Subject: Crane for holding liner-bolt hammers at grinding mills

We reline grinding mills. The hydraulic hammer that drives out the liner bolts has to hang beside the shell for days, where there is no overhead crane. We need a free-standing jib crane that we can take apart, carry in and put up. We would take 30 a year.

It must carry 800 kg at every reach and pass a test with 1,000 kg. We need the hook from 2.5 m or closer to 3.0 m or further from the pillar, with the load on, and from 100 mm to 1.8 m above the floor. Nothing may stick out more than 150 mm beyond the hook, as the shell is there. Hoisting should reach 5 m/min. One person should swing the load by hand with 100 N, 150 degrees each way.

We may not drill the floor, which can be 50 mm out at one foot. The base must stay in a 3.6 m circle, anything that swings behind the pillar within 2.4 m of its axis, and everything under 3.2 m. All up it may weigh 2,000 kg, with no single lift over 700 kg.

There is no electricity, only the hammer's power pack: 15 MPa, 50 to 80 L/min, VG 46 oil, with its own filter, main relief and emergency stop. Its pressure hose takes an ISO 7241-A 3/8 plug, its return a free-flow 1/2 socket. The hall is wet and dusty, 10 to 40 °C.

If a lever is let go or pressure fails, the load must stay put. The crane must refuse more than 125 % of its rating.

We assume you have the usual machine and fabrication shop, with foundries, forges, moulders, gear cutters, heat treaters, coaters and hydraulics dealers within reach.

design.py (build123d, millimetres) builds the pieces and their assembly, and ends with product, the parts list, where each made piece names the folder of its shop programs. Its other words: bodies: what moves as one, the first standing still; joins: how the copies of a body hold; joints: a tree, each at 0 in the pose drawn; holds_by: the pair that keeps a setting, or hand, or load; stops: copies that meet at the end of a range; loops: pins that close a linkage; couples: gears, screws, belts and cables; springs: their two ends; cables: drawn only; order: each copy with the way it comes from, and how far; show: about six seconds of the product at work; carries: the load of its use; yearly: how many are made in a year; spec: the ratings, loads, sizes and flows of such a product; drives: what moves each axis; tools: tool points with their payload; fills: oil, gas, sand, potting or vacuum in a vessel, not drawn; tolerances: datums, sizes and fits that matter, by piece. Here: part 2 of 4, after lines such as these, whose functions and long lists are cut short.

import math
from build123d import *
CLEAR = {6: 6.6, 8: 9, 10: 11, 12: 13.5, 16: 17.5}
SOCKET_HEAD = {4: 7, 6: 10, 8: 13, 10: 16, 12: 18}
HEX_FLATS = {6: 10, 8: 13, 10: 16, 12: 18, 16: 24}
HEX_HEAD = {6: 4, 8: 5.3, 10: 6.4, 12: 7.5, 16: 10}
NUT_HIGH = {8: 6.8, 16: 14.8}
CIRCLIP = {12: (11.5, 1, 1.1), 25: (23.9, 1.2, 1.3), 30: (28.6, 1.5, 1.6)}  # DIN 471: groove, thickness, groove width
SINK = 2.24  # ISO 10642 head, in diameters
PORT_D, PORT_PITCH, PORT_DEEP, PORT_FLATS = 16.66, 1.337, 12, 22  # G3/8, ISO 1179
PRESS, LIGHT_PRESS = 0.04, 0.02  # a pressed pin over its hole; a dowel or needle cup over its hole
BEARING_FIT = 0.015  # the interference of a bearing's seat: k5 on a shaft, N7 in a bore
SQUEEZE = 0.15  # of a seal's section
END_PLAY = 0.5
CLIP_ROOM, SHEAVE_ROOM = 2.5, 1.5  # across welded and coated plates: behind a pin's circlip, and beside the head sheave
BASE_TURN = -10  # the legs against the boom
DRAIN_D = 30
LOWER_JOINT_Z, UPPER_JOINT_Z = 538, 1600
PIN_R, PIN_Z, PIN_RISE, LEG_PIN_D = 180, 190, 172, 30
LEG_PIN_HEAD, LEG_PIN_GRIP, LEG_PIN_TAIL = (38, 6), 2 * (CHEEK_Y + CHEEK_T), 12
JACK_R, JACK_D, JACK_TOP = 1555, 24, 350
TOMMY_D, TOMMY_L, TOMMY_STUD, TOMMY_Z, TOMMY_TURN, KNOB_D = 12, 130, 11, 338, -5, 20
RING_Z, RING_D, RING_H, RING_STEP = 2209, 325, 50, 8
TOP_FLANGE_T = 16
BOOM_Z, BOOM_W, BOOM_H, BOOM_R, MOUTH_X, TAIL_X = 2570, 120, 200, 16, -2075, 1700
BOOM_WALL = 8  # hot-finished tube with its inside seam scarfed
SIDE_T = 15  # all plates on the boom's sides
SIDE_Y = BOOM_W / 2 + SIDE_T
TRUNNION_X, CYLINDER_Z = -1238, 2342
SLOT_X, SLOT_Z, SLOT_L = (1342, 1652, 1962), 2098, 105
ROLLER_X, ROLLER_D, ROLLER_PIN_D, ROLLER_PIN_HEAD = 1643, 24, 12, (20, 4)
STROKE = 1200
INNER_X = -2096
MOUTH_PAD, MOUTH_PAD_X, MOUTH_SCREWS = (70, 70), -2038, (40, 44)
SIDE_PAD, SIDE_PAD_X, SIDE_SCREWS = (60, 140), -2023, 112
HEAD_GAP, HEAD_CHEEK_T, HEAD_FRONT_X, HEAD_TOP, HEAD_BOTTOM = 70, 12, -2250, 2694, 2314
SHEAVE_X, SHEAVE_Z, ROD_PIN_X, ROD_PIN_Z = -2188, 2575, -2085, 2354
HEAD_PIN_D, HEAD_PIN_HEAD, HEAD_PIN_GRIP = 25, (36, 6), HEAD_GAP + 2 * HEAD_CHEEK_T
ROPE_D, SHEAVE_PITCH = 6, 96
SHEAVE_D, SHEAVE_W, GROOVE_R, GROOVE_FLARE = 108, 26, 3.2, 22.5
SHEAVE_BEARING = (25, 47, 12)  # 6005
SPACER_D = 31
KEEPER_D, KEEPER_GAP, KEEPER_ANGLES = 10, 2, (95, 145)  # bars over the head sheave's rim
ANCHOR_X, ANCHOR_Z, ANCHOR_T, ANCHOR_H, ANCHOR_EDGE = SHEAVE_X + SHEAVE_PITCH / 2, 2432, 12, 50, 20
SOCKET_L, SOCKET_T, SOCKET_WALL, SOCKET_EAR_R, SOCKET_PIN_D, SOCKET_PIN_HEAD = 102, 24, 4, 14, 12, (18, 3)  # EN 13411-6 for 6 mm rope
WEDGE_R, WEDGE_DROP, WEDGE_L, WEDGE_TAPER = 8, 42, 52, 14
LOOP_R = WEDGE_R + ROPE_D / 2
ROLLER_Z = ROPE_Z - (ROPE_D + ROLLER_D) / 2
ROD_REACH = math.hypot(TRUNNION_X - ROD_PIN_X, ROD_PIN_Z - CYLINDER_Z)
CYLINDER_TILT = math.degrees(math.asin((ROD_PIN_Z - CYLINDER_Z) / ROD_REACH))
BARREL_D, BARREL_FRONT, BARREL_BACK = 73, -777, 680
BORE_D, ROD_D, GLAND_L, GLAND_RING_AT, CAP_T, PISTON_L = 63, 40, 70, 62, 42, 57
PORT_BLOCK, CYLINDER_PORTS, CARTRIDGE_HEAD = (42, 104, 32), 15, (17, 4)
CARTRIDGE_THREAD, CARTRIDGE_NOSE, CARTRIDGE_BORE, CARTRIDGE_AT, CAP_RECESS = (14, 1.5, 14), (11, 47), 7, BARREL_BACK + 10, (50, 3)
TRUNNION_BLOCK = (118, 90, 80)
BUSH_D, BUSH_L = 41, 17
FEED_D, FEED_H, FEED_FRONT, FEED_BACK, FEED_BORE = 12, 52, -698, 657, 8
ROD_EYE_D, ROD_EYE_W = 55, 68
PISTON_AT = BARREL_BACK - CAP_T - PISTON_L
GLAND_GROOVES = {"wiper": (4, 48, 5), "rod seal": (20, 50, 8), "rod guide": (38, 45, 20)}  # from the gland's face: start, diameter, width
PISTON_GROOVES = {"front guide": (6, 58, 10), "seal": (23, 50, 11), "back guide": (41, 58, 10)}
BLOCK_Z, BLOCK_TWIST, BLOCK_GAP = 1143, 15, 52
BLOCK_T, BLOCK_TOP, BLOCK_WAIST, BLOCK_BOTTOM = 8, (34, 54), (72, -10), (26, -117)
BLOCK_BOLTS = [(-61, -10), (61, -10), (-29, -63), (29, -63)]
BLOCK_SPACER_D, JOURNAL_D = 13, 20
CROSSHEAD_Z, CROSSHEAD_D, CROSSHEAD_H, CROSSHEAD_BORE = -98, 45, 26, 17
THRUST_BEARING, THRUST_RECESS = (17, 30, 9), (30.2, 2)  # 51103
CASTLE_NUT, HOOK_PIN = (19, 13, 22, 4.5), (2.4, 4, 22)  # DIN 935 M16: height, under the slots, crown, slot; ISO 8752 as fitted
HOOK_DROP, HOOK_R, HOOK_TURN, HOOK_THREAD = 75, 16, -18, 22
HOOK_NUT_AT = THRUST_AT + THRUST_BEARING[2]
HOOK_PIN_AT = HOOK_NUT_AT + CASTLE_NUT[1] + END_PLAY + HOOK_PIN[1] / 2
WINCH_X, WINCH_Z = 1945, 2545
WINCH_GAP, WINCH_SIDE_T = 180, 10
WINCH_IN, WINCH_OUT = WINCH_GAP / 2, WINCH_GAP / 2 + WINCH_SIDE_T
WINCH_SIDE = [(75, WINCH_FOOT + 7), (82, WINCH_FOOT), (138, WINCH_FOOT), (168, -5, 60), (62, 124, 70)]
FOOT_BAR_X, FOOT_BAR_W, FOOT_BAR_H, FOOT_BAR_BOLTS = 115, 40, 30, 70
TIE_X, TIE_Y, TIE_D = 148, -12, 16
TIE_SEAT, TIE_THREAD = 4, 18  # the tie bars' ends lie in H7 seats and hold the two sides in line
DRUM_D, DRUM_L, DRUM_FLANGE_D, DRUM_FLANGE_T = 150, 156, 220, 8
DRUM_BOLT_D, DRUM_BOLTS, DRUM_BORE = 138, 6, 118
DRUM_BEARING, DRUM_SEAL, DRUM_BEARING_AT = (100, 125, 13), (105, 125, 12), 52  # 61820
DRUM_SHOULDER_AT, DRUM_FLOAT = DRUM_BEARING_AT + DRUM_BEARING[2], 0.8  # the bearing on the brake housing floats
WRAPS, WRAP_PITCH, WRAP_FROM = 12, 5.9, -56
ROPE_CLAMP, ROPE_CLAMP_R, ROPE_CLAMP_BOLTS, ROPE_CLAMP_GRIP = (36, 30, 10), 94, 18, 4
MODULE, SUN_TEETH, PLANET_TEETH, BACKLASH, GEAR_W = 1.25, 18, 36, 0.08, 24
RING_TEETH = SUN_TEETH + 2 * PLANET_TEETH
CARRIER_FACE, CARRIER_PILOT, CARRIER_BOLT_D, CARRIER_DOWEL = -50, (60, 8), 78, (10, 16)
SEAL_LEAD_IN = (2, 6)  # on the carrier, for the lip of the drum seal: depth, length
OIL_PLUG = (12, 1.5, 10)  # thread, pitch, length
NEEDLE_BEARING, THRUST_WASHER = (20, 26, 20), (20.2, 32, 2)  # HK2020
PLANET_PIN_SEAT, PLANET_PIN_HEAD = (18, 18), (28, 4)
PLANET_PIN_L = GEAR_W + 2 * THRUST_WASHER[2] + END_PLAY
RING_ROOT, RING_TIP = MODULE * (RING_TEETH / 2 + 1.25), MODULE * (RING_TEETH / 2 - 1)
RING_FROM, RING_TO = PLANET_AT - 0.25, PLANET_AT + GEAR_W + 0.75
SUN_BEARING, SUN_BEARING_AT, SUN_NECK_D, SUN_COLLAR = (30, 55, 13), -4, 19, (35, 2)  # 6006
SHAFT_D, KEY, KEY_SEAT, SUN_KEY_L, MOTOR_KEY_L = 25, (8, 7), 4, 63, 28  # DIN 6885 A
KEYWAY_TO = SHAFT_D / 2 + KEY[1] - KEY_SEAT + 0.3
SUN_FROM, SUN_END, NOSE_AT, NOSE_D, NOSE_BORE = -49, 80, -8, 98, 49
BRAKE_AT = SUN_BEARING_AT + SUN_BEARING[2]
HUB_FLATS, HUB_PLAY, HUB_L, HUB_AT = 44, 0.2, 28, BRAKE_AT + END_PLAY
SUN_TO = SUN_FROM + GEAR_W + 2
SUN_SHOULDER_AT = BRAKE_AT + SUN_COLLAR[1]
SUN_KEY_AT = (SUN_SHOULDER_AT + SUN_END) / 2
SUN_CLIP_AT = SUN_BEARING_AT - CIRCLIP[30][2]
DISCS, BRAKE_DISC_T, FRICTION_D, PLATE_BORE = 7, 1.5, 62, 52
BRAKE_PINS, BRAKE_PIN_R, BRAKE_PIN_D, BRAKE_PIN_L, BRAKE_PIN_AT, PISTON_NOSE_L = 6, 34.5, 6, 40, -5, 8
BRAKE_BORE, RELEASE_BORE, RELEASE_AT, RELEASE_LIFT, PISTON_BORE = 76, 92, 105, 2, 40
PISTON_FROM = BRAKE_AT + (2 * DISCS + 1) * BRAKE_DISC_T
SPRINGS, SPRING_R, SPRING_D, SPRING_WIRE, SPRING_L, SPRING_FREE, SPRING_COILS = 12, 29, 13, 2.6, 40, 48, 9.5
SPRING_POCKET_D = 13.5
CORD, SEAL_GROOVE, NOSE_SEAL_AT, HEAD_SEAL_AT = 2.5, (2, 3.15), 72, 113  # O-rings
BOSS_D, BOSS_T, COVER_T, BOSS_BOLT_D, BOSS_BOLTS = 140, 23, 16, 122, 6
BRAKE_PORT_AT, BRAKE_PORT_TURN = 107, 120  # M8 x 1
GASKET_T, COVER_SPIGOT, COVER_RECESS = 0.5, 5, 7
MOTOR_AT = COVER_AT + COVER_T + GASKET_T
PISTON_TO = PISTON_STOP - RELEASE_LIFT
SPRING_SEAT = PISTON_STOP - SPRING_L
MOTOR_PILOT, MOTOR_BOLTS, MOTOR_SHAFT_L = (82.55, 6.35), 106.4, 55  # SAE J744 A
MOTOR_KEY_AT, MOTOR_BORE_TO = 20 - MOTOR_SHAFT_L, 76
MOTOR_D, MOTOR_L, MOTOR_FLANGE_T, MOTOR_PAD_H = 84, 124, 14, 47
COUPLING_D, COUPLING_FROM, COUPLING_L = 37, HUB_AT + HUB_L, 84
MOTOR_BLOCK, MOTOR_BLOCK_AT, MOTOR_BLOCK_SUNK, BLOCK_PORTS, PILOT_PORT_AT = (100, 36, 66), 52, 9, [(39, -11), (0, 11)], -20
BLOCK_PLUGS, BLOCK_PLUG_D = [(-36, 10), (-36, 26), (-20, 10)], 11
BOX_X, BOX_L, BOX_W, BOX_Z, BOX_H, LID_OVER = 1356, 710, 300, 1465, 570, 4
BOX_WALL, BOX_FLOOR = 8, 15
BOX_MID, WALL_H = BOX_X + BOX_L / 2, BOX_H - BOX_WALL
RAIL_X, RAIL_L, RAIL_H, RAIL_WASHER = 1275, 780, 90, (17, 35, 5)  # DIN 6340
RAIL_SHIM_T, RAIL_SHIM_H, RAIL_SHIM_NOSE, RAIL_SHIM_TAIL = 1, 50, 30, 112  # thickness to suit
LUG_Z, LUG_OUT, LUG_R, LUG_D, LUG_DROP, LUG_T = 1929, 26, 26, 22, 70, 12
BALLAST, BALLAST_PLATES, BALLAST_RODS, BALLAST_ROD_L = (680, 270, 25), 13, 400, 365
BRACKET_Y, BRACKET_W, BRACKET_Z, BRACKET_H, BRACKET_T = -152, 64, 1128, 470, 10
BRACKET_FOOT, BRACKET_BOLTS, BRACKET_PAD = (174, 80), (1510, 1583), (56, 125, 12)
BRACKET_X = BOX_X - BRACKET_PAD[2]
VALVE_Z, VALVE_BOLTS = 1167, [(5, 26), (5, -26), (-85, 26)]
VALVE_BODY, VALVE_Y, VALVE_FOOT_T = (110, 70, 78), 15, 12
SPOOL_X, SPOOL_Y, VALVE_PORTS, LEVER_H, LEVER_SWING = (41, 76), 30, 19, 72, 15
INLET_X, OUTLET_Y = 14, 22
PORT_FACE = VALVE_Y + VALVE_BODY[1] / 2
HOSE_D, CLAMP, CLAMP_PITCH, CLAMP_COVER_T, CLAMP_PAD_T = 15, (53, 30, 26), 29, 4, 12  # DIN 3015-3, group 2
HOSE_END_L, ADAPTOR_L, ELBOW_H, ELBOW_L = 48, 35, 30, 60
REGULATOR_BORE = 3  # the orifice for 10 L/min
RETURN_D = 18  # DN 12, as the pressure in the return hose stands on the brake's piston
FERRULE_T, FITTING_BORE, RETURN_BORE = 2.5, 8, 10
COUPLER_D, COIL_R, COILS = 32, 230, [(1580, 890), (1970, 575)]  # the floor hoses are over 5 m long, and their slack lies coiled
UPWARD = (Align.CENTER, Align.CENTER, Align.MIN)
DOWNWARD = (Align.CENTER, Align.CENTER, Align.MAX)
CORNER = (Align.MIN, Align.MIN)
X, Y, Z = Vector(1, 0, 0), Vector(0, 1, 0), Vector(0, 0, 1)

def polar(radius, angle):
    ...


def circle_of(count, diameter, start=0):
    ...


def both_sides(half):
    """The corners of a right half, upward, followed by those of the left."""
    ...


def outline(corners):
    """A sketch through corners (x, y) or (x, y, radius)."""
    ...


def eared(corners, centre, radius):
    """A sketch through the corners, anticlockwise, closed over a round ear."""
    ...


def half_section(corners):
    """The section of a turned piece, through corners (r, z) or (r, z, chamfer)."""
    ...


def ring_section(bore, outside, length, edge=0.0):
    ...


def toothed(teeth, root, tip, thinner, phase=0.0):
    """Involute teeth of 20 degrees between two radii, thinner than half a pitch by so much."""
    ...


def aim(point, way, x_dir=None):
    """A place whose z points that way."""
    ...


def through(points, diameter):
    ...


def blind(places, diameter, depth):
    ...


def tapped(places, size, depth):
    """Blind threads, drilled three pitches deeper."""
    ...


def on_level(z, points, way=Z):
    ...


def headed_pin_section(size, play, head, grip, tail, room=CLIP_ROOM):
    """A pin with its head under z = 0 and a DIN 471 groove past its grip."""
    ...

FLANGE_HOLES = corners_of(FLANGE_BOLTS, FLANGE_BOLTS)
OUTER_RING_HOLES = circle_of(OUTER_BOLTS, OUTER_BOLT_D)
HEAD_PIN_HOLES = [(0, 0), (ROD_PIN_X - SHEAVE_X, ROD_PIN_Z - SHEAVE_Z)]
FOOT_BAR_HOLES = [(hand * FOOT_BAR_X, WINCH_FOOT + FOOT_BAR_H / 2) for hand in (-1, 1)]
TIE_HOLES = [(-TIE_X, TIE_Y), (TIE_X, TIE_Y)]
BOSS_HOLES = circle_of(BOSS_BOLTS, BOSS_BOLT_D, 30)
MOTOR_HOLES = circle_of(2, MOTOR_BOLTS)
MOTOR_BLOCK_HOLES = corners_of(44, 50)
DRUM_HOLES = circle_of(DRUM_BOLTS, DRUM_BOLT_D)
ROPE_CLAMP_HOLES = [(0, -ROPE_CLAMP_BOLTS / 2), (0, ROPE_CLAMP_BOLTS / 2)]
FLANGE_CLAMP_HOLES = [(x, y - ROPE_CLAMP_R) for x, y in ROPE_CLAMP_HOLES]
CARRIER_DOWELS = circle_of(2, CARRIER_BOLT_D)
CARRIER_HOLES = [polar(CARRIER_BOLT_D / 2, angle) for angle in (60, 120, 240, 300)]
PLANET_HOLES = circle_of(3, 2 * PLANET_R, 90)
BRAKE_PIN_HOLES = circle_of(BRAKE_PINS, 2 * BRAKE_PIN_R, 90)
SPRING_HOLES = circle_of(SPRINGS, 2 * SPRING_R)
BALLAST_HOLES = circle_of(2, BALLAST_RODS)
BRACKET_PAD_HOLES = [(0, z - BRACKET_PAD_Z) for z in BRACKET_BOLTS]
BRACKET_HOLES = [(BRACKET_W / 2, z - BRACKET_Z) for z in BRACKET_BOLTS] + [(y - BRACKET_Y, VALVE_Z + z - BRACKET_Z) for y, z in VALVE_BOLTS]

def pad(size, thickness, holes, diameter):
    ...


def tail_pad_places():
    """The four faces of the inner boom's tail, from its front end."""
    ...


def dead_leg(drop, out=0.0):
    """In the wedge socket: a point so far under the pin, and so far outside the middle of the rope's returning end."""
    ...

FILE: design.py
def make_wedge_socket():
    """From its pin, y up; the loaded rope hangs in line with the pin."""
    r, fork = ROPE_D / 2, ANCHOR_EDGE + 4
    with BuildPart() as socket:
        extrude(eared([(-r - SOCKET_WALL, -WEDGE_DROP), (-r - SOCKET_WALL, -SOCKET_L), dead_leg(SOCKET_L, r + SOCKET_WALL), dead_leg(WEDGE_DROP - WEDGE_R, r + SOCKET_WALL)], (0, 0), SOCKET_EAR_R), SOCKET_T / 2, both=True)
        extrude(outline([(-r, -fork), (-r, -SOCKET_L), dead_leg(SOCKET_L, r), dead_leg(fork, r)]), r + END_PLAY, both=True, mode=Mode.SUBTRACT)
        Box(HEAD_GAP, 2 * fork, ANCHOR_T + 2 * END_PLAY, mode=Mode.SUBTRACT)
        Hole(SOCKET_PIN_D / 2)
    return socket.part


def make_socket_wedge():
    r, tip = ROPE_D / 2, WEDGE_DROP + WEDGE_L
    with BuildPart() as wedge:
        extrude(eared([(r, -tip), dead_leg(tip, -r)], (LOOP_R, -WEDGE_DROP), WEDGE_R), r + END_PLAY - 0.05, both=True)
    return wedge.part


def make_socket_pin():
    with BuildPart() as pin:
        revolve(headed_pin_section(SOCKET_PIN_D, 0.05, SOCKET_PIN_HEAD, SOCKET_T, 5, END_PLAY))
    return pin.part


def make_head_pin():
    with BuildPart() as pin:
        revolve(headed_pin_section(HEAD_PIN_D, 0.04, HEAD_PIN_HEAD, HEAD_PIN_GRIP, 7))
    return pin.part


def make_sheave():
    """From its middle; a 6005 bearing is pressed into each side."""
    seat, wide = SHEAVE_BEARING[1] - BEARING_FIT, SHEAVE_BEARING[2]
    half, centre = SHEAVE_W / 2, (SHEAVE_PITCH - ROPE_D) / 2 + GROOVE_R
    across, down = polar(GROOVE_R, GROOVE_FLARE)
    mouth = across + (SHEAVE_D / 2 + 1 - centre + down) * math.tan(math.radians(GROOVE_FLARE))
    with BuildPart() as sheave:
        revolve(half_section([(seat / 2, -half, 0.5), (SHEAVE_D / 2, -half, 1), (SHEAVE_D / 2, half, 1), (seat / 2, half, 0.5),
                              (seat / 2, half - wide), (seat / 2 - 2.5, half - wide), (seat / 2 - 2.5, wide - half), (seat / 2, wide - half)]))
        with BuildSketch(Plane.XZ):
            with BuildLine():
                Polyline((centre - down, across), (SHEAVE_D / 2 + 1, mouth), (SHEAVE_D / 2 + 1, -mouth), (centre - down, -across))
                ThreePointArc((centre - down, -across), (centre - GROOVE_R, 0), (centre - down, across))
            make_face()
        revolve(mode=Mode.SUBTRACT)
    return sheave.part


def sheave_spacer(gap, room):
    """From the sheave's side to one of two cheeks that stand so far apart."""
    with BuildPart() as spacer:
        revolve(ring_section(HEAD_PIN_D + 0.2, SPACER_D, (gap - SHEAVE_W - room) / 2, 0.3))
    return spacer.part


def make_head_pin_spacer():
    return sheave_spacer(HEAD_GAP, SHEAVE_ROOM)


def make_axle_spacer():
    return sheave_spacer(BLOCK_GAP, END_PLAY)


# ================================================================ cylinder: z along it, y up, from the trunnion
def cartridge_port():
    return aim((0, -PORT_BLOCK[1] / 2, CARTRIDGE_AT), -Y, Z)


def make_cylinder_barrel():
    """With its trunnion block, feed pipe and port block. The upper port feeds the rod side, the lower one the cap side through the holding valve."""
    with BuildPart() as barrel:
        with Locations((0, 0, BARREL_FRONT)):
            Cylinder(BARREL_D / 2, BARREL_BACK - BARREL_FRONT, align=UPWARD)
        chamfer(barrel.edges().sort_by(Axis.Z)[-1], 5)
        Box(*TRUNNION_BLOCK)
        with Locations((0, 0, BARREL_BACK)):
            Box(*PORT_BLOCK, align=UPWARD)
        with BuildLine(Plane.YZ) as run:
            FilletPolyline((FEED_H, FEED_FRONT), (FEED_H, FEED_BACK), (CYLINDER_PORTS, FEED_BACK), radius=20)
        with BuildSketch(Plane((0, FEED_H, FEED_FRONT))):
            Circle(FEED_D / 2)
        sweep(path=run.line)
        with Locations(aim((0, BORE_D / 2, FEED_FRONT), Y)):
            Cylinder(11, FEED_H + 10 - BORE_D / 2, align=UPWARD)
        with BuildSketch(Plane((0, FEED_H, FEED_FRONT))):
            Circle(FEED_BORE / 2)
        sweep(path=run.line, mode=Mode.SUBTRACT)
        blind([aim((0, FEED_H + 6, FEED_FRONT), Y)], FEED_BORE + 2, FEED_H)
        blind(on_level(BARREL_FRONT, [(0, 0)], -Z), BORE_D, BARREL_BACK - CAP_T - BARREL_FRONT)
        upper, lower = on_level(BARREL_BACK + PORT_BLOCK[2], [(0, CYLINDER_PORTS), (0, -CYLINDER_PORTS)])
        blind([upper, lower], PORT_D, PORT_DEEP + 3)
        blind([upper], FEED_BORE + 3, PORT_BLOCK[2] + BARREL_BACK - FEED_BACK + 6)
        blind([lower], FEED_BORE, BARREL_BACK + PORT_BLOCK[2] - CARTRIDGE_AT)
        blind([cartridge_port()], CARTRIDGE_THREAD[0], CARTRIDGE_THREAD[2] + 3)
        blind([cartridge_port()], CARTRIDGE_NOSE[0], PORT_BLOCK[1] / 2 + FEED_BORE / 2 + 1)
        cap = on_level(BARREL_BACK - CAP_T, [(0, 0)], -Z)
        blind(cap, *CAP_RECESS)
        blind(cap, FEED_BORE, CARTRIDGE_AT - BARREL_BACK + CAP_T)
        blind([aim(way * TRUNNION_BLOCK[0] / 2, way) for way in (X, -X)], BUSH_D, BUSH_L)
    return barrel.part


def make_holding_valve():
    """Lets oil into the cap side, and out only while the rod side has pressure. Its poppet and the pilot drilling are left out"""
    (size, _, length), (nose, reach), inlet = CARTRIDGE_THREAD, CARTRIDGE_NOSE, CYLINDER_PORTS - PORT_BLOCK[1] / 2
    with BuildPart() as valve:
        add(hexagon(*CARTRIDGE_HEAD))
        revolve(shank(size, length))
        revolve(shank(nose - 0.04, reach))
        blind(on_level(-reach, [(0, 0)], -Z), CARTRIDGE_BORE, reach + inlet + CARTRIDGE_BORE)
        through([aim((0, 0, inlet), X)], CARTRIDGE_BORE - 0.2)
    return valve.part


def make_cylinder_gland():
    with BuildPart() as gland:
        revolve(ring_section(ROD_D + 0.2, BORE_D, GLAND_L, 0.5))
        for start, diameter, width in GLAND_GROOVES.values():
            blind([(0, 0, start + width)], diameter, width)
        revolve(Pos(0, 0, GLAND_RING_AT - SEAL_GROOVE[1] / 2) * ring_section(BORE_D - 2 * SEAL_GROOVE[0], BORE_D, SEAL_GROOVE[1]), mode=Mode.SUBTRACT)
    return gland.part


def make_cylinder_rod():
    """From its eye."""
    length = PISTON_AT + ROD_REACH
    with BuildPart() as rod:
        Cylinder(ROD_D / 2, length, align=UPWARD)
        Cylinder(ROD_D / 2 - 5, length + PISTON_L - 3, align=UPWARD)
        with Locations(aim((0, 0, 0), X)):
            Cylinder(ROD_EYE_D / 2, ROD_EYE_W)
            Hole(HEAD_PIN_D / 2)
    return rod.part


def make_cylinder_piston():
    """With the stop tube that ends the stroke on the gland."""
    stop_tube = PISTON_AT - (BARREL_FRONT + GLAND_L) - STROKE
    grooves = [c for at, d, w in PISTON_GROOVES.values() for c in ((BORE_D / 2 - 0.1, at), (d / 2, at), (d / 2, at + w), (BORE_D / 2 - 0.1, at + w))]
    with BuildPart() as piston:
        revolve(half_section([(ROD_D / 2, -stop_tube), (ROD_D / 2 + 5, -stop_tube), (ROD_D / 2 + 5, 0), (BORE_D / 2 - 0.1, 0), *grooves, (BORE_D / 2 - 0.1, PISTON_L, 1),
                              (ROD_D / 2 - 5, PISTON_L), (ROD_D / 2 - 5, 0), (ROD_D / 2, 0)]))
    return piston.part


def make_ring(bore, outside, length, edge=0.0):
    """A plain bought ring: a seal, bush, washer or pin."""
    with BuildPart() as ring:
        revolve(ring_section(bore, outside, length, edge))
    return ring.part


def make_seal(groove, width, running):
    """A lip seal, drawn as it is before its running face squeezes it."""
    lip = groove + (running - groove) / (1 - SQUEEZE)
    return make_ring(min(groove, lip), max(groove, lip), 0.75 * width)


# ================================================================ hook block
def make_block_cheek():
    with BuildPart() as cheek:
        extrude(outline(both_sides([(*BLOCK_BOTTOM, 5), (*BLOCK_WAIST, 8), (*BLOCK_TOP, 5)])), BLOCK_T)
        through([(0, 0), (0, CROSSHEAD_Z)], JOURNAL_D)
        through(BLOCK_BOLTS, CLEAR[8])
    return cheek.part


def journalled(diameter, body):
    """A bar from its middle, with a journal for each cheek."""
    r, end = (JOURNAL_D - 0.1) / 2, BLOCK_GAP / 2 + BLOCK_T + 1
    return half_section([(0, -end), (r, -end, 1), (r, -body / 2), (diameter / 2, -body / 2, 0.5), (diameter / 2, body / 2, 0.5), (r, body / 2), (r, end, 1), (0, end)])


def make_block_axle():
    with BuildPart() as axle:
        revolve(journalled(HEAD_PIN_D - 0.02, BLOCK_GAP))
    return axle.part


def make_crosshead():
    """Along its journals; the hook's shank passes along y, and its thrust bearing lies in the recess."""
    with BuildPart() as crosshead:
        revolve(journalled(CROSSHEAD_D, BLOCK_GAP - END_PLAY))
        Box(CROSSHEAD_D + 2, CROSSHEAD_H, 2 * BLOCK_GAP, mode=Mode.INTERSECT)
        through([aim((0, 0, 0), Y)], CROSSHEAD_BORE)
        blind([aim((0, CROSSHEAD_H / 2, 0), Y)], *THRUST_RECESS)
    return crosshead.part


def make_block_spacer():
    with BuildPart() as spacer:
        revolve(ring_section(8.5, BLOCK_SPACER_D, BLOCK_GAP, 0.3))
    return spacer.part


def make_hook():
    """A forged 1 t shank hook, from the crosshead's underside; it opens toward +x."""
    bow = [(130, 23, 18), (165, 26, 20), (200, 28, 21), (235, 29, 21), (270, 29, 21), (305, 25, 19), (340, 19, 15), (370, 14, 12)]  # angle, depth, width
    sections = [((0, -12), 180, 21, 20), ((-2, -26), 165, 21, 19), ((-11, -38), 138, 22, 18)]
    sections += [((polar(HOOK_R + depth / 2, angle)[0], polar(HOOK_R + depth / 2, angle)[1] - HOOK_DROP), angle, depth, width) for angle, depth, width in bow[1:]]
    sections += [((23, 16 - HOOK_DROP), 365, 11, 10), ((25, 27 - HOOK_DROP), 355, 7, 7)]
    with BuildPart() as hook:
        for (x, z), angle, depth, width in sections:
            out, up = polar(1, angle)
            with BuildSketch(Plane((x, 0, z), x_dir=(out, 0, up), z_dir=(-up, 0, out))):
                Ellipse(depth / 2, width / 2)
        loft()
        revolve(half_section([(0, -16), (11.5, -16), (13, -10), (13, -END_PLAY), (8.45, -END_PLAY), (8.45, HOOK_NUT_AT - 1), (8, HOOK_NUT_AT - 1), (8, HOOK_NUT_AT + HOOK_THREAD, 1), (0, HOOK_NUT_AT + HOOK_THREAD)]))
        through([aim((0, 0, HOOK_PIN_AT), X)], HOOK_PIN[1])
    return hook.part


def make_hook_latch():
    with BuildPart() as latch:
        with BuildSketch(Plane.XZ):
            Polygon((8, -17), (14, -17), (20, -52), (16, -62), (13, -60), (12, -40), (7, -28), align=None)
        extrude(amount=6, both=True)
        add(make_hook(), mode=Mode.SUBTRACT)
    return latch.part


def make_hook_nut():
    """A castle nut; a pin through the hook's shank lies in its slots."""
    high, solid, crown, slot = CASTLE_NUT
    with BuildPart() as nut:
        add(hexagon(HEX_FLATS[16], solid))
        Cylinder(crown / 2, high, align=UPWARD)
        Hole(16 / 2)
        with Locations((0, 0, solid)), PolarLocations(0, 3, angular_range=180):
            Box(2 * crown, slot, high, align=UPWARD, mode=Mode.SUBTRACT)
    return nut.part


# ================================================================ winch
def winch_side():
    with BuildPart() as side:
        extrude(outline(both_sides(WINCH_SIDE)), WINCH_SIDE_T)
        through(FOOT_BAR_HOLES, CLEAR[10])
        through(TIE_HOLES, CLEAR[8])
    return side.part


def make_winch_motor_side():
    with BuildPart() as side:
        add(winch_side())
        Hole(DRUM_SEAL[0] / 2 + 0.05)
        through(BOSS_HOLES, 8)
        blind(on_level(0, TIE_HOLES, -Z), TIE_D, TIE_SEAT)
    return side.part


def make_winch_far_side():
    with BuildPart() as side:
        add(winch_side())
        Hole(CARRIER_PILOT[0] / 2)
        through(CARRIER_HOLES, CLEAR[10])
        through(CARRIER_DOWELS, CARRIER_DOWEL[0])
        blind(on_level(WINCH_SIDE_T, TIE_HOLES), TIE_D, TIE_SEAT)
    return side.part


def bar_ends(half):
    return [aim((0, 0, half * hand), Z * hand) for hand in (-1, 1)]


def make_winch_foot_bar():
    with BuildPart() as bar:
        Box(FOOT_BAR_W, FOOT_BAR_H, WINCH_GAP)
        tapped(bar_ends(WINCH_IN), 10, 20)
        through([aim((0, 0, hand * FOOT_BAR_BOLTS / 2), Y) for hand in (-1, 1)], CLEAR[12])
    return bar.part


def make_tie_bar():
    end = WINCH_IN + TIE_SEAT
    half = [(TIE_D / 2, WINCH_IN - 1), (TIE_D / 2 - 0.02, WINCH_IN - 1), (TIE_D / 2 - 0.02, end, 0.5), (0, end)]
    with BuildPart() as bar:
        revolve(half_section([*half, *[(c[0], -c[1], *c[2:]) for c in reversed(half)]]))
        tapped(bar_ends(end), 8, TIE_THREAD)
    return bar.part


def ring_teeth():
    """The room inside the drum's ring teeth."""
    return toothed(RING_TEETH, RING_TIP - 0.2, RING_ROOT, -BACKLASH, 180 / RING_TEETH)


def make_drum_barrel():
    half, seat = DRUM_L / 2, (DRUM_BEARING[1] - BEARING_FIT) / 2
    with BuildPart() as barrel:
        revolve(half_section([(seat, -half, 0.5), (DRUM_D / 2, -half), (DRUM_D / 2, half), (seat, half, 0.5), (seat, DRUM_BEARING_AT), (DRUM_BORE / 2, DRUM_BEARING_AT), (DRUM_BORE / 2, RING_TO),
                              (RING_TIP, RING_TO), (RING_TIP, RING_FROM), (DRUM_BORE / 2, RING_FROM), (DRUM_BORE / 2, -DRUM_BEARING_AT), (seat, -DRUM_BEARING_AT)]))
        extrude(ring_teeth(), half, both=True, mode=Mode.SUBTRACT)
        tapped(on_level(half, DRUM_HOLES) + on_level(-half, DRUM_HOLES, -Z), 6, 15)
    return barrel.part


def make_drum_flange():
    """Its top is the outer face."""
    with BuildPart() as flange:
        revolve(ring_section(DRUM_BORE, DRUM_FLANGE_D, DRUM_FLANGE_T))
        with Locations(*on_level(DRUM_FLANGE_T, DRUM_HOLES)):
            CounterSinkHole(CLEAR[6] / 2, SINK * 6 / 2, counter_sink_angle=90)
        through(FLANGE_CLAMP_HOLES, 6)
    return flange.part


def make_rope_clamp():
    """Squeezes the rope's end against the drum flange, and stands clear of the flange itself."""
    with BuildPart() as clamp:
        Box(*ROPE_CLAMP, align=UPWARD)
        with Locations((0, 0, ROPE_CLAMP[2])):
            Box(ROPE_CLAMP[0], ROPE_D + 1, ROPE_CLAMP_GRIP, align=DOWNWARD, mode=Mode.SUBTRACT)
        through(ROPE_CLAMP_HOLES, CLEAR[6])
    return clamp.part


def make_rope_wraps():
    """The wraps, and the end that leads from the first of them under the clamp."""
    end, radius = Vector(0, -ROPE_CLAMP_R, (ROPE_D - DRUM_L) / 2), (DRUM_D + ROPE_D) / 2
    half = X * (ROPE_CLAMP[0] / 2 + 4)
    with BuildPart() as wraps:
        with BuildSketch(Plane.XZ):
            with Locations(*[(radius, WRAP_FROM + k * WRAP_PITCH) for k in range(WRAPS)]):
                Circle(ROPE_D / 2)
        revolve()
        with BuildLine() as lead:
            Line(end - half, end + half)
            Spline(end + half, (radius + 0.7, 0, WRAP_FROM - 2), tangents=(X, Y + Z / 3))
        with BuildSketch(Plane(end - half, z_dir=X)):
            Circle(ROPE_D / 2)
        sweep(path=lead.line)
    return wraps.part


def make_planet_carrier():
    """Stands still on the far side plate, which lies at z = 0; it carries a drum bearing, its seal and the planet pins."""
    (pilot, deep), shoulder, face = CARRIER_PILOT, WINCH_IN - DRUM_SHOULDER_AT, WINCH_IN + CARRIER_FACE
    journal = (DRUM_BEARING[0] + BEARING_FIT) / 2
    with BuildPart() as carrier:
        revolve(half_section([(0, -deep), (pilot / 2 - 0.03, -deep, 1), (pilot / 2 - 0.03, 0), (DRUM_SEAL[0] / 2 - SEAL_LEAD_IN[0], 0), (DRUM_SEAL[0] / 2, SEAL_LEAD_IN[1]),
                              (DRUM_SEAL[0] / 2, shoulder, 0.5), (journal, shoulder), (journal, face, 1), (0, face)]))
        tapped(on_level(0, CARRIER_HOLES, -Z), 10, 19)
        blind(on_level(0, CARRIER_DOWELS, -Z), CARRIER_DOWEL[0] - LIGHT_PRESS, CARRIER_DOWEL[1])
        blind(on_level(face, PLANET_HOLES), PLANET_PIN_SEAT[0], PLANET_PIN_SEAT[1] + 2)
        blind(on_level(-deep, [(0, 0)], -Z), OIL_PLUG[0], OIL_PLUG[2] + 6)
        Hole((OIL_PLUG[0] - OIL_PLUG[1]) / 2)
    return carrier.part


def make_planet_pin():
    """From its shoulder on the carrier."""
    seat, deep, r = (PLANET_PIN_SEAT[0] + PRESS) / 2, PLANET_PIN_SEAT[1], (NEEDLE_BEARING[0] - 0.02) / 2
    head, top = PLANET_PIN_HEAD[0] / 2, PLANET_PIN_L + PLANET_PIN_HEAD[1]
    with BuildPart() as pin:
        revolve(half_section([(0, -deep), (seat, -deep, 0.7), (seat, 0), (r, 0), (r, PLANET_PIN_L), (head, PLANET_PIN_L), (head, top, 0.5), (0, top)]))
    return pin.part


def spur(teeth):
    return toothed(teeth, MODULE * (teeth / 2 - 1.25), MODULE * (teeth / 2 + 1), BACKLASH)


def make_planet():
    with BuildPart() as planet:
        extrude(spur(PLANET_TEETH), GEAR_W)
        Hole((NEEDLE_BEARING[1] - LIGHT_PRESS) / 2)
        chamfer([e for e in planet.edges().filter_by(GeomType.CIRCLE) if e.is_closed], 0.5)
    return planet.part


def key_place(at):
    return aim((SHAFT_D / 2 - KEY_SEAT, 0, at), X, Z)


def keyseat(at, length):
    with Locations(key_place(at)):
        add(make_key(length), mode=Mode.SUBTRACT)


def keyway(length):
    Box(KEYWAY_TO, KEY[0] + 0.04, length, align=(Align.MIN, Align.CENTER, Align.MIN), mode=Mode.SUBTRACT)


def make_sun_shaft():
    """Teeth, neck, bearing seat, collar, and the keyed end for brake hub and coupling, placed as in the winch."""
    seat, end, groove = (SUN_BEARING[0] + BEARING_FIT) / 2, (SHAFT_D - 0.04) / 2, CIRCLIP[30][0] / 2
    with BuildPart() as shaft:
        revolve(half_section([(0, SUN_TO), (SUN_NECK_D / 2, SUN_TO), (SUN_NECK_D / 2, NOSE_AT), (seat, NOSE_AT, 0.5), (seat, SUN_CLIP_AT), (groove, SUN_CLIP_AT), (groove, SUN_BEARING_AT), (seat, SUN_BEARING_AT),
                              (seat, BRAKE_AT), (SUN_COLLAR[0] / 2, BRAKE_AT), (SUN_COLLAR[0] / 2, SUN_SHOULDER_AT), (end, SUN_SHOULDER_AT), (end, SUN_END, 1), (0, SUN_END)]))
        extrude(Pos(0, 0, SUN_FROM) * spur(SUN_TEETH), SUN_TO - SUN_FROM)
        keyseat(SUN_KEY_AT, SUN_KEY_L)
    return shaft.part


def make_key(length):
    with BuildPart() as key:
        with BuildSketch():
            SlotOverall(length, KEY[0])
        extrude(amount=KEY[1])
    return key.part


def make_coupling():
    with BuildPart() as coupling:
        revolve(ring_section(SHAFT_D, COUPLING_D, COUPLING_L, 0.5))
        keyway(COUPLING_L)
    return coupling.part


def brake_port():
    way = Vector(*polar(1, BRAKE_PORT_TURN))
    return aim(way * BOSS_D / 2 + Z * BRAKE_PORT_AT, way, Z)

def make_brake_housing():
    """Reaches through the motor side plate into the drum, placed as in the winch. The sun's bearing slides into an H7 seat, under the first brake plate."""
    journal, shoulder, land, face = (DRUM_BEARING[0] - 0.03) / 2, DRUM_SHOULDER_AT + DRUM_FLOAT, DRUM_SEAL[0] / 2, WINCH_OUT + BOSS_T
    with BuildPart() as housing:
        revolve(half_section([(NOSE_BORE / 2, NOSE_AT), (NOSE_D / 2, NOSE_AT, 1), (NOSE_D / 2, DRUM_BEARING_AT - 3), (journal, DRUM_BEARING_AT - 1), (journal, shoulder), (land, shoulder, 0.5), (land, WINCH_OUT),
                              (BOSS_D / 2, WINCH_OUT), (BOSS_D / 2, face, 0.5), (RELEASE_BORE / 2, face, 1), (RELEASE_BORE / 2, RELEASE_AT), (BRAKE_BORE / 2, RELEASE_AT, 1), (BRAKE_BORE / 2, BRAKE_AT),
                              (SUN_BEARING[1] / 2, BRAKE_AT, 0.5), (SUN_BEARING[1] / 2, SUN_BEARING_AT), (NOSE_BORE / 2, SUN_BEARING_AT)]))
        through(BOSS_HOLES, CLEAR[8])
        blind(on_level(BRAKE_AT, BRAKE_PIN_HOLES), BRAKE_PIN_D - LIGHT_PRESS, BRAKE_AT - NOSE_AT)
        blind([brake_port()], 8, 11)
        blind([brake_port()], 7, 14)
        blind([brake_port()], 3, (BOSS_D - RELEASE_BORE) / 2 + 1)
    return housing.part


def make_brake_piston():
    """Its nose presses on the discs inside the dowels; oil under its step lifts it against the springs in its pockets."""
    nose, head, (deep, wide) = (BRAKE_BORE - 0.12) / 2, (RELEASE_BORE - 0.12) / 2, SEAL_GROOVE
    groove = lambda r, bore, at: [(r, at - wide / 2), (bore / 2 - deep, at - wide / 2), (bore / 2 - deep, at + wide / 2), (r, at + wide / 2)]
    step, back = BRAKE_PORT_AT + 2, PISTON_FROM + PISTON_NOSE_L
    with BuildPart() as piston:
        revolve(half_section([(PLATE_BORE / 2, PISTON_FROM), (FRICTION_D / 2, PISTON_FROM, 0.5), (FRICTION_D / 2, back), (nose, back, 1), *groove(nose, BRAKE_BORE, NOSE_SEAL_AT), (nose, step), (head, step, 0.5), *groove(head, RELEASE_BORE, HEAD_SEAL_AT),
                              (head, PISTON_TO, 0.5), (PISTON_BORE / 2, PISTON_TO, 0.5), (PISTON_BORE / 2, back), (PLATE_BORE / 2, back)]))
        blind(on_level(PISTON_TO, SPRING_HOLES), SPRING_POCKET_D, PISTON_TO - SPRING_SEAT)
    return piston.part


def make_brake_hub():
    """Keyed on the sun shaft, against its collar; the friction discs slide on its hexagon."""
    bore, recess, deep = SHAFT_D / 2, SUN_COLLAR[0] / 2 + 0.5, SUN_SHOULDER_AT - HUB_AT
    with BuildPart() as hub:
        with BuildSketch():
            RegularPolygon((HUB_FLATS - HUB_PLAY) / 2, 6, major_radius=False)
        extrude(amount=HUB_L)
        revolve(half_section([(bore, deep, 0.5), (recess, deep), (recess, 0), (PLATE_BORE / 2 - 1, 0), (PLATE_BORE / 2 - 1, HUB_L), (bore, HUB_L, 0.5)]), mode=Mode.INTERSECT)
        keyway(HUB_L)
    return hub.part


def make_brake_plate():
    """Its notches key it on the housing's dowels."""
    with BuildPart() as plate:
        with BuildSketch():
            Circle(BRAKE_BORE / 2 - 0.25)
            Circle(PLATE_BORE / 2, mode=Mode.SUBTRACT)
            with PolarLocations(BRAKE_PIN_R + 5, BRAKE_PINS, 90):
                SlotCenterToCenter(10, BRAKE_PIN_D + 0.4, mode=Mode.SUBTRACT)
        extrude(amount=BRAKE_DISC_T)
    return plate.part


def make_friction_disc():
    with BuildPart() as disc:
        with BuildSketch():
            Circle(FRICTION_D / 2)
            RegularPolygon(HUB_FLATS / 2, 6, major_radius=False, mode=Mode.SUBTRACT)
        extrude(amount=BRAKE_DISC_T)
    return disc.part


def make_brake_spring():
    return make_ring(SPRING_D - 2 * SPRING_WIRE, SPRING_D, SPRING_L)


def make_motor_cover():
    """Its spigot centres it in the brake housing, and its recess takes the motor's SAE A pilot."""
    pilot, spigot, floor = MOTOR_PILOT[0] / 2, (RELEASE_BORE - 0.04) / 2, COVER_T - COVER_RECESS
    with BuildPart() as cover:
        revolve(half_section([(PISTON_BORE / 2, -COVER_SPIGOT), (spigot, -COVER_SPIGOT, 0.5), (spigot, 0), (BOSS_D / 2, 0, 0.5), (BOSS_D / 2, COVER_T, 1), (pilot, COVER_T, 0.5), (pilot, floor), (PISTON_BORE / 2, floor)]))
        through(BOSS_HOLES, CLEAR[8])
        through(MOTOR_HOLES, 12)
    return cover.part


def make_cover_gasket():
    with BuildPart() as gasket:
        revolve(ring_section(RELEASE_BORE + 2, BOSS_D - 1, GASKET_T))
        through(BOSS_HOLES, CLEAR[8])
    return gasket.part


def motor_flange():
    with BuildSketch() as sketch:
        Circle(MOTOR_D / 2 + 4)
        with Locations(*MOTOR_HOLES):
            Circle(13)
        make_hull()
    return sketch.sketch


def make_motor_gasket():
    with BuildPart() as gasket:
        extrude(motor_flange(), GASKET_T)
        Hole(MOTOR_PILOT[0] / 2 + 0.2)
        through(MOTOR_HOLES, CLEAR[12])
    return gasket.part


def make_motor():
    """From its flange face: pilot, two-bolt flange, port pad, gear set and seven-bolt end cover."""
    r = MOTOR_D / 2
    with BuildPart() as motor:
        extrude(motor_flange(), MOTOR_FLANGE_T)
        revolve(half_section([(0, -MOTOR_PILOT[1]), (MOTOR_PILOT[0] / 2 - 0.02, -MOTOR_PILOT[1], 0.5), (MOTOR_PILOT[0] / 2 - 0.02, 1), (r - 5, 1), (r - 5, 34), (r - 1, 42), (r - 1, 88), (r, 88), (r, 108), (r - 1, 108),
                              (r - 1, 109), (r, 109), (r, MOTOR_L - 5, 2), (0, MOTOR_L - 5)]))
        with Locations((0, 0, MOTOR_BLOCK_AT)):
            Box(60, MOTOR_PAD_H, MOTOR_BLOCK[2] - 2, align=(Align.CENTER, Align.MIN, Align.CENTER))
        with BuildSketch(Plane.XY.offset(MOTOR_L - 5)):
            with Locations((0, 0), *circle_of(7, 62, 90)):
                RegularPolygon(7.5, 6)
        extrude(amount=5)
        through(MOTOR_HOLES, CLEAR[12])
        blind(on_level(-MOTOR_PILOT[1], [(0, 0)], -Z), SHAFT_D + 5.1, MOTOR_PILOT[1] + MOTOR_BORE_TO)
        blind([aim((x, MOTOR_PAD_H, MOTOR_BLOCK_AT + z), Y) for x, z in MOTOR_BLOCK_HOLES], 8, 16)
    return motor.part


def make_motor_shaft():
    shoulder = COUPLING_FROM + COUPLING_L + END_PLAY - MOTOR_AT
    with BuildPart() as shaft:
        revolve(half_section([(0, -MOTOR_SHAFT_L), (SHAFT_D / 2 - 0.02, -MOTOR_SHAFT_L, 1), (SHAFT_D / 2 - 0.02, shoulder), (SHAFT_D / 2 + 2.5, shoulder), (SHAFT_D / 2 + 2.5, MOTOR_BORE_TO - 0.1), (0, MOTOR_BORE_TO - 0.1)]))
        keyseat(MOTOR_KEY_AT, MOTOR_KEY_L)
    return shaft.part


def pilot_port():
    return aim((-MOTOR_BLOCK[0] / 2, MOTOR_BLOCK[1] / 2, PILOT_PORT_AT), -X)


def make_counterbalance_valve():
    """From the motor's port pad, y up: two hose ports on top, the cartridge and the brake pilot in its ends, the plugs of its drillings in its face."""
    length, high, deep = MOTOR_BLOCK
    with BuildPart() as block:
        Box(*MOTOR_BLOCK, align=(Align.CENTER, Align.MIN, Align.CENTER))
        with BuildSketch(Plane((length / 2, high / 2, 0), z_dir=X)):
            RegularPolygon(12, 6)
        extrude(amount=14)
        with BuildSketch(Plane.XY.offset(deep / 2)):
            with Locations(*BLOCK_PLUGS):
                Circle(BLOCK_PLUG_D / 2)
                RegularPolygon(2.5, 6, major_radius=False, mode=Mode.SUBTRACT)
        extrude(amount=2)
        screws = [aim((x, high, z), Y) for x, z in MOTOR_BLOCK_HOLES]
        through(screws, CLEAR[8])
        blind(screws, 13.5, MOTOR_BLOCK_SUNK)
        blind([aim((x, high, z), Y) for x, z in BLOCK_PORTS], PORT_D, PORT_DEEP + 3)
        blind([pilot_port()], 8, 11)
    return block.part


# ================================================================ counterweight
def make_box_floor():
    with BuildPart() as floor:
        Box(BOX_L - 2 * BOX_WALL, BOX_W - 2 * BOX_WALL, BOX_FLOOR, align=UPWARD)
        through(BALLAST_HOLES, 16)
        Hole(DRAIN_D / 2)
    return floor.part


def make_box_side():
    with BuildPart() as side:
        Box(BOX_L, WALL_H, BOX_WALL, align=(Align.CENTER, Align.MIN, Align.MIN))
    return side.part


def make_box_end():
    with BuildPart() as end:
        Box(BOX_W - 2 * BOX_WALL, WALL_H, BOX_WALL, align=(Align.CENTER, Align.MIN, Align.MIN))
    return end.part


def make_box_lid():
    with BuildPart() as lid:
        Box(BOX_L + 2 * LID_OVER, BOX_W + 2 * LID_OVER, BOX_WALL, align=UPWARD)
    return lid.part


def make_box_rail():
    with BuildPart() as rail:
        with BuildSketch():
            Rectangle(RAIL_L, RAIL_H, align=CORNER)
        extrude(amount=SIDE_T)
        through([(x - RAIL_X, SLOT_Z - BOX_Z - BOX_H) for x in SLOT_X], CLEAR[16])
    return rail.part


def make_rail_shim():
    """From its bolt, over which it is pushed by its tail; it bridges the housing's slot."""
    with BuildPart() as shim:
        with BuildSketch():
            with Locations((RAIL_SHIM_NOSE, 0)):
                RectangleRounded(RAIL_SHIM_NOSE + RAIL_SHIM_TAIL, RAIL_SHIM_H, 5, align=(Align.MAX, Align.CENTER))
                SlotCenterToCenter(2 * RAIL_SHIM_NOSE, CLEAR[16], mode=Mode.SUBTRACT)
        extrude(amount=RAIL_SHIM_T)
    return shim.part


def make_box_lug():
    """Origin: on the wall, level with its eye."""
    with BuildPart() as lug:
        extrude(eared([(0, LUG_R), (0, -LUG_DROP), (6, -LUG_DROP)], (LUG_OUT, 0), LUG_R), LUG_T)
        through([(LUG_OUT, 0)], LUG_D)
    return lug.part


def make_ballast_plate():
    with BuildPart() as plate:
        with BuildSketch():
            RectangleRounded(*BALLAST[:2], 15)
        extrude(amount=BALLAST[2])
        through(BALLAST_HOLES, 18)
    return plate.part


# ================================================================ valve and hose fittings
def make_bracket_pad():
    with BuildPart() as plate:
        Box(*BRACKET_PAD, align=UPWARD)
        through(BRACKET_PAD_HOLES, 8)
    return plate.part


def make_valve_bracket():
    """Origin: its outer lower corner."""
    long, high = BRACKET_FOOT
    with BuildPart() as bracket:
        extrude(outline([(0, 0, 2), (long, 0, 2), (long, high, 2), (BRACKET_W, high, 4), (BRACKET_W, BRACKET_H, 2), (0, BRACKET_H, 2)]), BRACKET_T)
        through(BRACKET_HOLES, CLEAR[8])
    return bracket.part


WORK_PORTS = [aim((x, PORT_FACE, hand * VALVE_PORTS), Y) for x in SPOOL_X for hand in (-1, 1)]
INLET_PORT = aim((INLET_X, PORT_FACE, VALVE_PORTS), Y, -Z)
OUTLET_PORT = aim((INLET_X, OUTLET_Y, -VALVE_BODY[2] / 2), -Z)


def make_valve_body():
    """Two spools with lever boxes above and spring caps below, and the relief valve; from the bracket."""
    length, _, high = VALVE_BODY
    with BuildPart() as valve:
        with Locations((0, VALVE_Y, 0)):
            Box(length + VALVE_FOOT_T, *VALVE_BODY[1:], align=(Align.MIN, Align.CENTER, Align.CENTER))
        fillet(valve.edges().filter_by(Axis.X), 5)
        with Locations((0, VALVE_Y, 0)):
            Box(VALVE_FOOT_T, 110, high, align=(Align.MIN, Align.MAX, Align.CENTER))
        with BuildSketch(Plane.XY.offset(high / 2)):
            with Locations(*[(x, SPOOL_Y) for x in SPOOL_X]):
                RectangleRounded(31, 36, 8)
            with Locations((length - 8, SPOOL_Y + 7)):
                RegularPolygon(12, 6)
        extrude(amount=50)
        with Locations(*[(x, SPOOL_Y, -high / 2) for x in SPOOL_X]):
            Cylinder(15, 35, align=DOWNWARD)
        for x in SPOOL_X:  # the room in which a lever swings
            with BuildSketch(Plane.YZ.offset(x)):
                with Locations((SPOOL_Y, LEVER_H)):
                    Circle(10.1)
                    for hand in (-1, 0, 1):
                        Rectangle(30, 9, rotation=hand * LEVER_SWING, align=(Align.MIN, Align.CENTER))
            extrude(amount=7.1, both=True, mode=Mode.SUBTRACT)
        blind([*WORK_PORTS, INLET_PORT, OUTLET_PORT], PORT_D, PORT_DEEP + 3)
        blind([aim((0, y, z), -X) for y, z in VALVE_BOLTS], 8, VALVE_FOOT_T + 4)
    return valve.part


def make_valve_lever():
    """From its pivot."""
    out, rise = 50, 150
    with BuildPart() as lever:
        with Locations(aim((0, 0, 0), X)):
            Cylinder(10, 14)
        Box(12, out + 8, 9, align=(Align.CENTER, Align.MIN, Align.CENTER))
        with Locations((0, out, -8)):
            Cylinder(7.5, 22, align=UPWARD)
            Cylinder(4.5, rise + 10, align=UPWARD)
        with Locations((0, out, rise)):
            Cone(7, 11, 45, align=UPWARD)
        fillet(lever.edges().sort_by(Axis.Z)[-1], 6)
    return lever.part


def hose_end(hose_d, bore):
    """G3/8 stud, hexagon and crimped ferrule, from the port's face."""
    ferrule = hose_d / 2 + FERRULE_T
    with BuildPart() as end:
        with BuildSketch():
            RegularPolygon(PORT_FLATS / 2, 6, major_radius=False)
        extrude(amount=16)
        revolve(half_section([(0, -PORT_DEEP), (PORT_D / 2, -PORT_DEEP, 1), (PORT_D / 2, 1), (7, 1), (7, 20), (ferrule, 20), (ferrule, HOSE_END_L, 1), (0, HOSE_END_L)]))
        Hole(bore / 2)
        blind([(0, 0, HOSE_END_L)], hose_d + 0.2, 24)
    return end.part


def make_hose_end():
    return hose_end(HOSE_D, FITTING_BORE)


def make_return_hose_end():
    return hose_end(RETURN_D, RETURN_BORE)


def port_fitting(bore):
    """G3/8 male to female."""
    with BuildPart() as adaptor:
        with BuildSketch():
            RegularPolygon(PORT_FLATS / 2, 6, major_radius=False)
        extrude(amount=ADAPTOR_L)
        revolve(shank(PORT_D, PORT_DEEP))
        Hole(bore / 2)
        blind([(0, 0, ADAPTOR_L)], PORT_D, PORT_DEEP + 3)
    return adaptor.part


def make_port_adaptor():
    return port_fitting(FITTING_BORE)


def make_flow_regulator():
    """In the valve's inlet; it passes 10 L/min whatever the power pack gives. Its compensating spool and spring are left out"""
    return port_fitting(REGULATOR_BORE)


def make_hose_elbow():
    """As the hose end, with the ferrule turned toward +x."""
    with BuildPart() as elbow:
        with BuildSketch():
            RegularPolygon(PORT_FLATS / 2, 6, major_radius=False)
        extrude(amount=16)
        revolve(half_section([(0, -PORT_DEEP), (PORT_D / 2, -PORT_DEEP, 1), (PORT_D / 2, 1), (7.5, 1), (7.5, ELBOW_H + 8, 2), (0, ELBOW_H + 8)]))
        with Locations(aim((0, 0, ELBOW_H), X)):
            Cylinder(6.5, ELBOW_L, align=UPWARD)
        ferrule = aim((ELBOW_L, 0, ELBOW_H), X)
        with Locations(ferrule):
            Cylinder(10, 28, align=DOWNWARD)
        blind([(0, 0, ELBOW_H + 5)], 9, ELBOW_H + 5 + PORT_DEEP)
        blind([ferrule], 8, ELBOW_L)
        blind([ferrule], HOSE_D + 0.2, 24)
    return elbow.part


def make_pilot_union():
    with BuildPart() as union:
        revolve(half_section([(1.5, -8), (4, -8, 0.5), (4, 0), (5.5, 0), (5.5, 16, 1), (3.1, 16), (3.1, 6), (1.5, 6)]))
    return union.part


def coupler(hose_d, bore, *nose):
    """From the hose: a ferrule, and the corners of the nose, which ends on the bore."""
    r = hose_d / 2
    with BuildPart() as body:
        revolve(half_section([(r + 0.1, 0), (r + FERRULE_T, 0), (r + FERRULE_T, 28), *nose, (bore / 2, nose[-1][1]), (bore / 2, 24), (r + 0.1, 24)]))
    return body.part


def make_pressure_plug():
    """ISO 7241-A 3/8."""
    return coupler(HOSE_D, FITTING_BORE, (COUPLER_D / 2, 28, 1), (COUPLER_D / 2, 50, 1), (8.65, 50), (8.65, 72, 1))


def make_return_socket():
    """Of the other gender and size, so that the hoses can't be swapped; it has no valve, so the return is never shut."""
    return coupler(RETURN_D, RETURN_BORE, (13, 28), (13, 42), (COUPLER_D / 2, 42), (COUPLER_D / 2, 76, 2), (10.3, 76), (10.3, 50))


def make_hose_clamp():
    """DIN 3015-3 twin clamp; the hoses lie along y."""
    with BuildPart() as clamp:
        Box(*CLAMP, align=UPWARD)
        through([aim((hand * CLAMP_PITCH / 2, 0, CLAMP[2] / 2), Y) for hand in (-1, 1)], HOSE_D + 0.1)
        Hole(8.5 / 2)
    return clamp.part


def make_clamp_cover():
    return pad((CLAMP[0] - 2, CLAMP[1]), CLAMP_COVER_T, [(0, 0)], CLEAR[8])


# ================================================================ standard parts
def shank(size, length):
    return half_section([(0, -length), (size / 2, -length, 0.6), (size / 2, 0), (0, 0)])


def hexagon(flats, height):
    with BuildPart() as body:
        with BuildSketch():
            RegularPolygon(flats / 2, 6, major_radius=False)
        extrude(amount=height)
        corner, cut = 0.58 * flats, 0.062 * flats
        revolve(half_section([(0, 0), (flats / 2, 0), (corner, cut), (corner, height - cut), (flats / 2, height), (0, height)]), mode=Mode.INTERSECT)
    return body.part


def hex_socket(top, flats, depth):
    extrude(Pos(0, 0, top) * outline(circle_of(6, flats / math.cos(math.radians(30)))), -depth, mode=Mode.SUBTRACT)


def make_cap_screw(size, length):
    with BuildPart() as screw:
        revolve(shank(size, length))
        revolve(half_section([(0, 0), (SOCKET_HEAD[size] / 2, 0), (SOCKET_HEAD[size] / 2, size, size / 10), (0, size)]))
        hex_socket(size, {4: 3, 6: 5, 8: 6, 10: 8, 12: 10}[size], 0.55 * size)
    return screw.part


def make_sunk_screw(size, length):
    with BuildPart() as screw:
        revolve(half_section([(0, -length), (size / 2, -length, 0.6), (size / 2, (1 - SINK) * size / 2), (SINK * size / 2, 0), (0, 0)]))
        hex_socket(0, {6: 4, 8: 5}[size], 0.44 * size)
    return screw.part


def make_set_screw(size, length):
    with BuildPart() as screw:
        revolve(shank(size, length))
        hex_socket(0, size / 2, 0.39 * length)
    return screw.part


def make_bolt(size, length):
    with BuildPart() as bolt:
        revolve(shank(size, length))
        add(hexagon(HEX_FLATS[size], HEX_HEAD[size]))
    return bolt.part


def make_threaded_rod(size, length):
    with BuildPart() as rod:
        revolve(shank(size, length))
    return rod.part


def make_nut(size):
    with BuildPart() as nut:
        add(hexagon(HEX_FLATS[size], NUT_HIGH[size]))
        Hole(size / 2)
    return nut.part


def make_lock_nut(size):
    with BuildPart() as nut:
        add(hexagon(HEX_FLATS[size], NUT_HIGH[size]))
        top, rim = NUT_HIGH[size] + 0.3 * size, 0.47 * HEX_FLATS[size]
        revolve(half_section([(0, 1), (rim, 1), (rim, top, 0.11 * size), (0, top)]))
        Hole(size / 2)
    return nut.part


def make_circlip(size):
    groove, thick, _ = CIRCLIP[size]
    with BuildPart() as clip:
        with BuildSketch():
            with Locations((0, -size / 30)):
                Circle(groove / 2 + 1 + size / 16)
            with Locations((0, groove / 2)):
                RectangleRounded(size / 3 + 3, size / 5 + 4, 1.5)
            Circle(groove / 2, mode=Mode.SUBTRACT)
            Rectangle(size / 12, size, align=(Align.CENTER, Align.MIN), mode=Mode.SUBTRACT)
        extrude(amount=thick)
    return clip.part


def make_o_ring(bore):
    with BuildPart() as ring:
        Torus((bore + CORD) / 2, CORD / 2)
    return ring.part


def bearing_rings(bore, outside, width, split_at):
    """The inner and the outer ring of a sealed ball bearing."""
    return make_ring(bore, split_at, width), make_ring(split_at + 0.4, outside, width, 0.3)


def open_bearing(bore, outside, width, split_at):
    """The inner ring with its row of balls, and the outer ring."""
    ball = (outside - bore) / 4
    with BuildPart() as inner:
        revolve(ring_section(bore, split_at, width))
        with Locations((0, 0, width / 2)):
            Torus(split_at / 2, ball / 2)
    with BuildPart() as outer:
        revolve(ring_section(split_at + 0.4, outside, width, 0.3))
        with Locations((0, 0, width / 2)):
            Torus(split_at / 2, ball / 2 + 0.02, mode=Mode.SUBTRACT)
    return inner.part, outer.part


# ================================================================ places
def side(x, y, z):
    """A plate that stands along the boom; its thickness runs from y toward -y."""
    return aim((x, y, z), -Y, X)


def across(x, y, z):
    """A plate that stands across the boom; its thickness runs from x toward +x."""
    return aim((x, y, z), X, Y)


def pair(x, inside, z, thickness):
    """The near and the far plate of a pair."""
    return [side(x, -inside, z), side(x, inside + thickness, z)]


def outward(x, distance, z):
    """The near and the far of two parts that face away from the boom's middle."""
    return [aim((x, hand * distance, z), Y * hand, X) for hand in (-1, 1)]


def level(z, x=0, y=0):
    return Pos(x, y, z)


FLIP = Rot(180, 0, 0)
BASE = Rot(0, 0, BASE_TURN)
LEGS = [Rot(0, 0, BASE_TURN + 90 * k) for k in (0, 2, 3, 1)]  # the last has the jack
FOOTED, JACK_LEG = LEGS[:3], LEGS[3]
JACK = JACK_LEG * Pos(JACK_R, 0, 0)
TOMMY = JACK * Rot(0, 0, TOMMY_TURN)
LEG_PINS = [leg * aim((PIN_R, -LEG_PIN_GRIP / 2, PIN_Z + rise), Y, -X) for leg in LEGS for rise in (0, PIN_RISE)]
JOINT_BOLTS = [BASE * level(z, x, y) for z in (LOWER_JOINT_Z, UPPER_JOINT_Z) for x, y in FLANGE_HOLES]
RING = BASE * level(RING_Z)
RING_SCREWS = [RING * place for place in on_level(-TOP_FLANGE_T, OUTER_RING_HOLES, -Z)]
MOUTH_PADS = [aim((MOUTH_PAD_X, 0, BOOM_Z + hand * (BOOM_H / 2 - BOOM_WALL)), Z * -hand, X) for hand in (-1, 1)]
SIDE_PADS = [aim((SIDE_PAD_X, hand * (BOOM_W / 2 - BOOM_WALL), BOOM_Z), Y * -hand, X) for hand in (-1, 1)]
TAIL_PADS = [level(BOOM_Z, INNER_X) * face for face in tail_pad_places()]
HEAD_PINS = [aim((SHEAVE_X + x, -HEAD_PIN_GRIP / 2, SHEAVE_Z + z), Y, -X) for x, z in HEAD_PIN_HOLES]
SOCKET = across(ANCHOR_X, 0, ANCHOR_Z)
SOCKET_PIN = SOCKET * level(-SOCKET_T / 2)
KEEPERS = [polar((SHEAVE_D + KEEPER_D) / 2 + KEEPER_GAP, angle) for angle in KEEPER_ANGLES]
ROLLER_PIN = aim((ROLLER_X, -SIDE_Y, ROLLER_Z), Y, -X)
CYLINDER = across(TRUNNION_X, 0, CYLINDER_Z) * Rot(CYLINDER_TILT, 0, 0)
GLAND, PISTON = CYLINDER * level(BARREL_FRONT), CYLINDER * level(PISTON_AT)
BLOCK = level(BLOCK_Z, SHEAVE_X) * Rot(0, 0, BLOCK_TWIST)
HOOK = BLOCK * level(CROSSHEAD_Z - CROSSHEAD_H / 2) * Rot(0, 0, HOOK_TURN)
SHEAVES = [side(SHEAVE_X, 0, SHEAVE_Z), BLOCK * side(0, 0, 0)]
WINCH = side(WINCH_X, 0, WINCH_Z)
MOTOR = WINCH * level(MOTOR_AT)
MOTOR_VALVE = MOTOR * level(MOTOR_BLOCK_AT, 0, MOTOR_PAD_H)
PLANETS = [WINCH * level(CARRIER_FACE, x, y) for x, y in PLANET_HOLES]
DRUM_ENDS = [WINCH * Rot(0, 180, 0), WINCH]  # far, near
ROPE_END = WINCH * level(-DRUM_L / 2 + ROPE_D - ROPE_CLAMP_GRIP + ROPE_CLAMP[2], 0, -ROPE_CLAMP_R) * FLIP
VALVE = level(VALVE_Z, BRACKET_X)
LEVERS = [VALVE * level(LEVER_H, x, SPOOL_Y) for x in SPOOL_X]
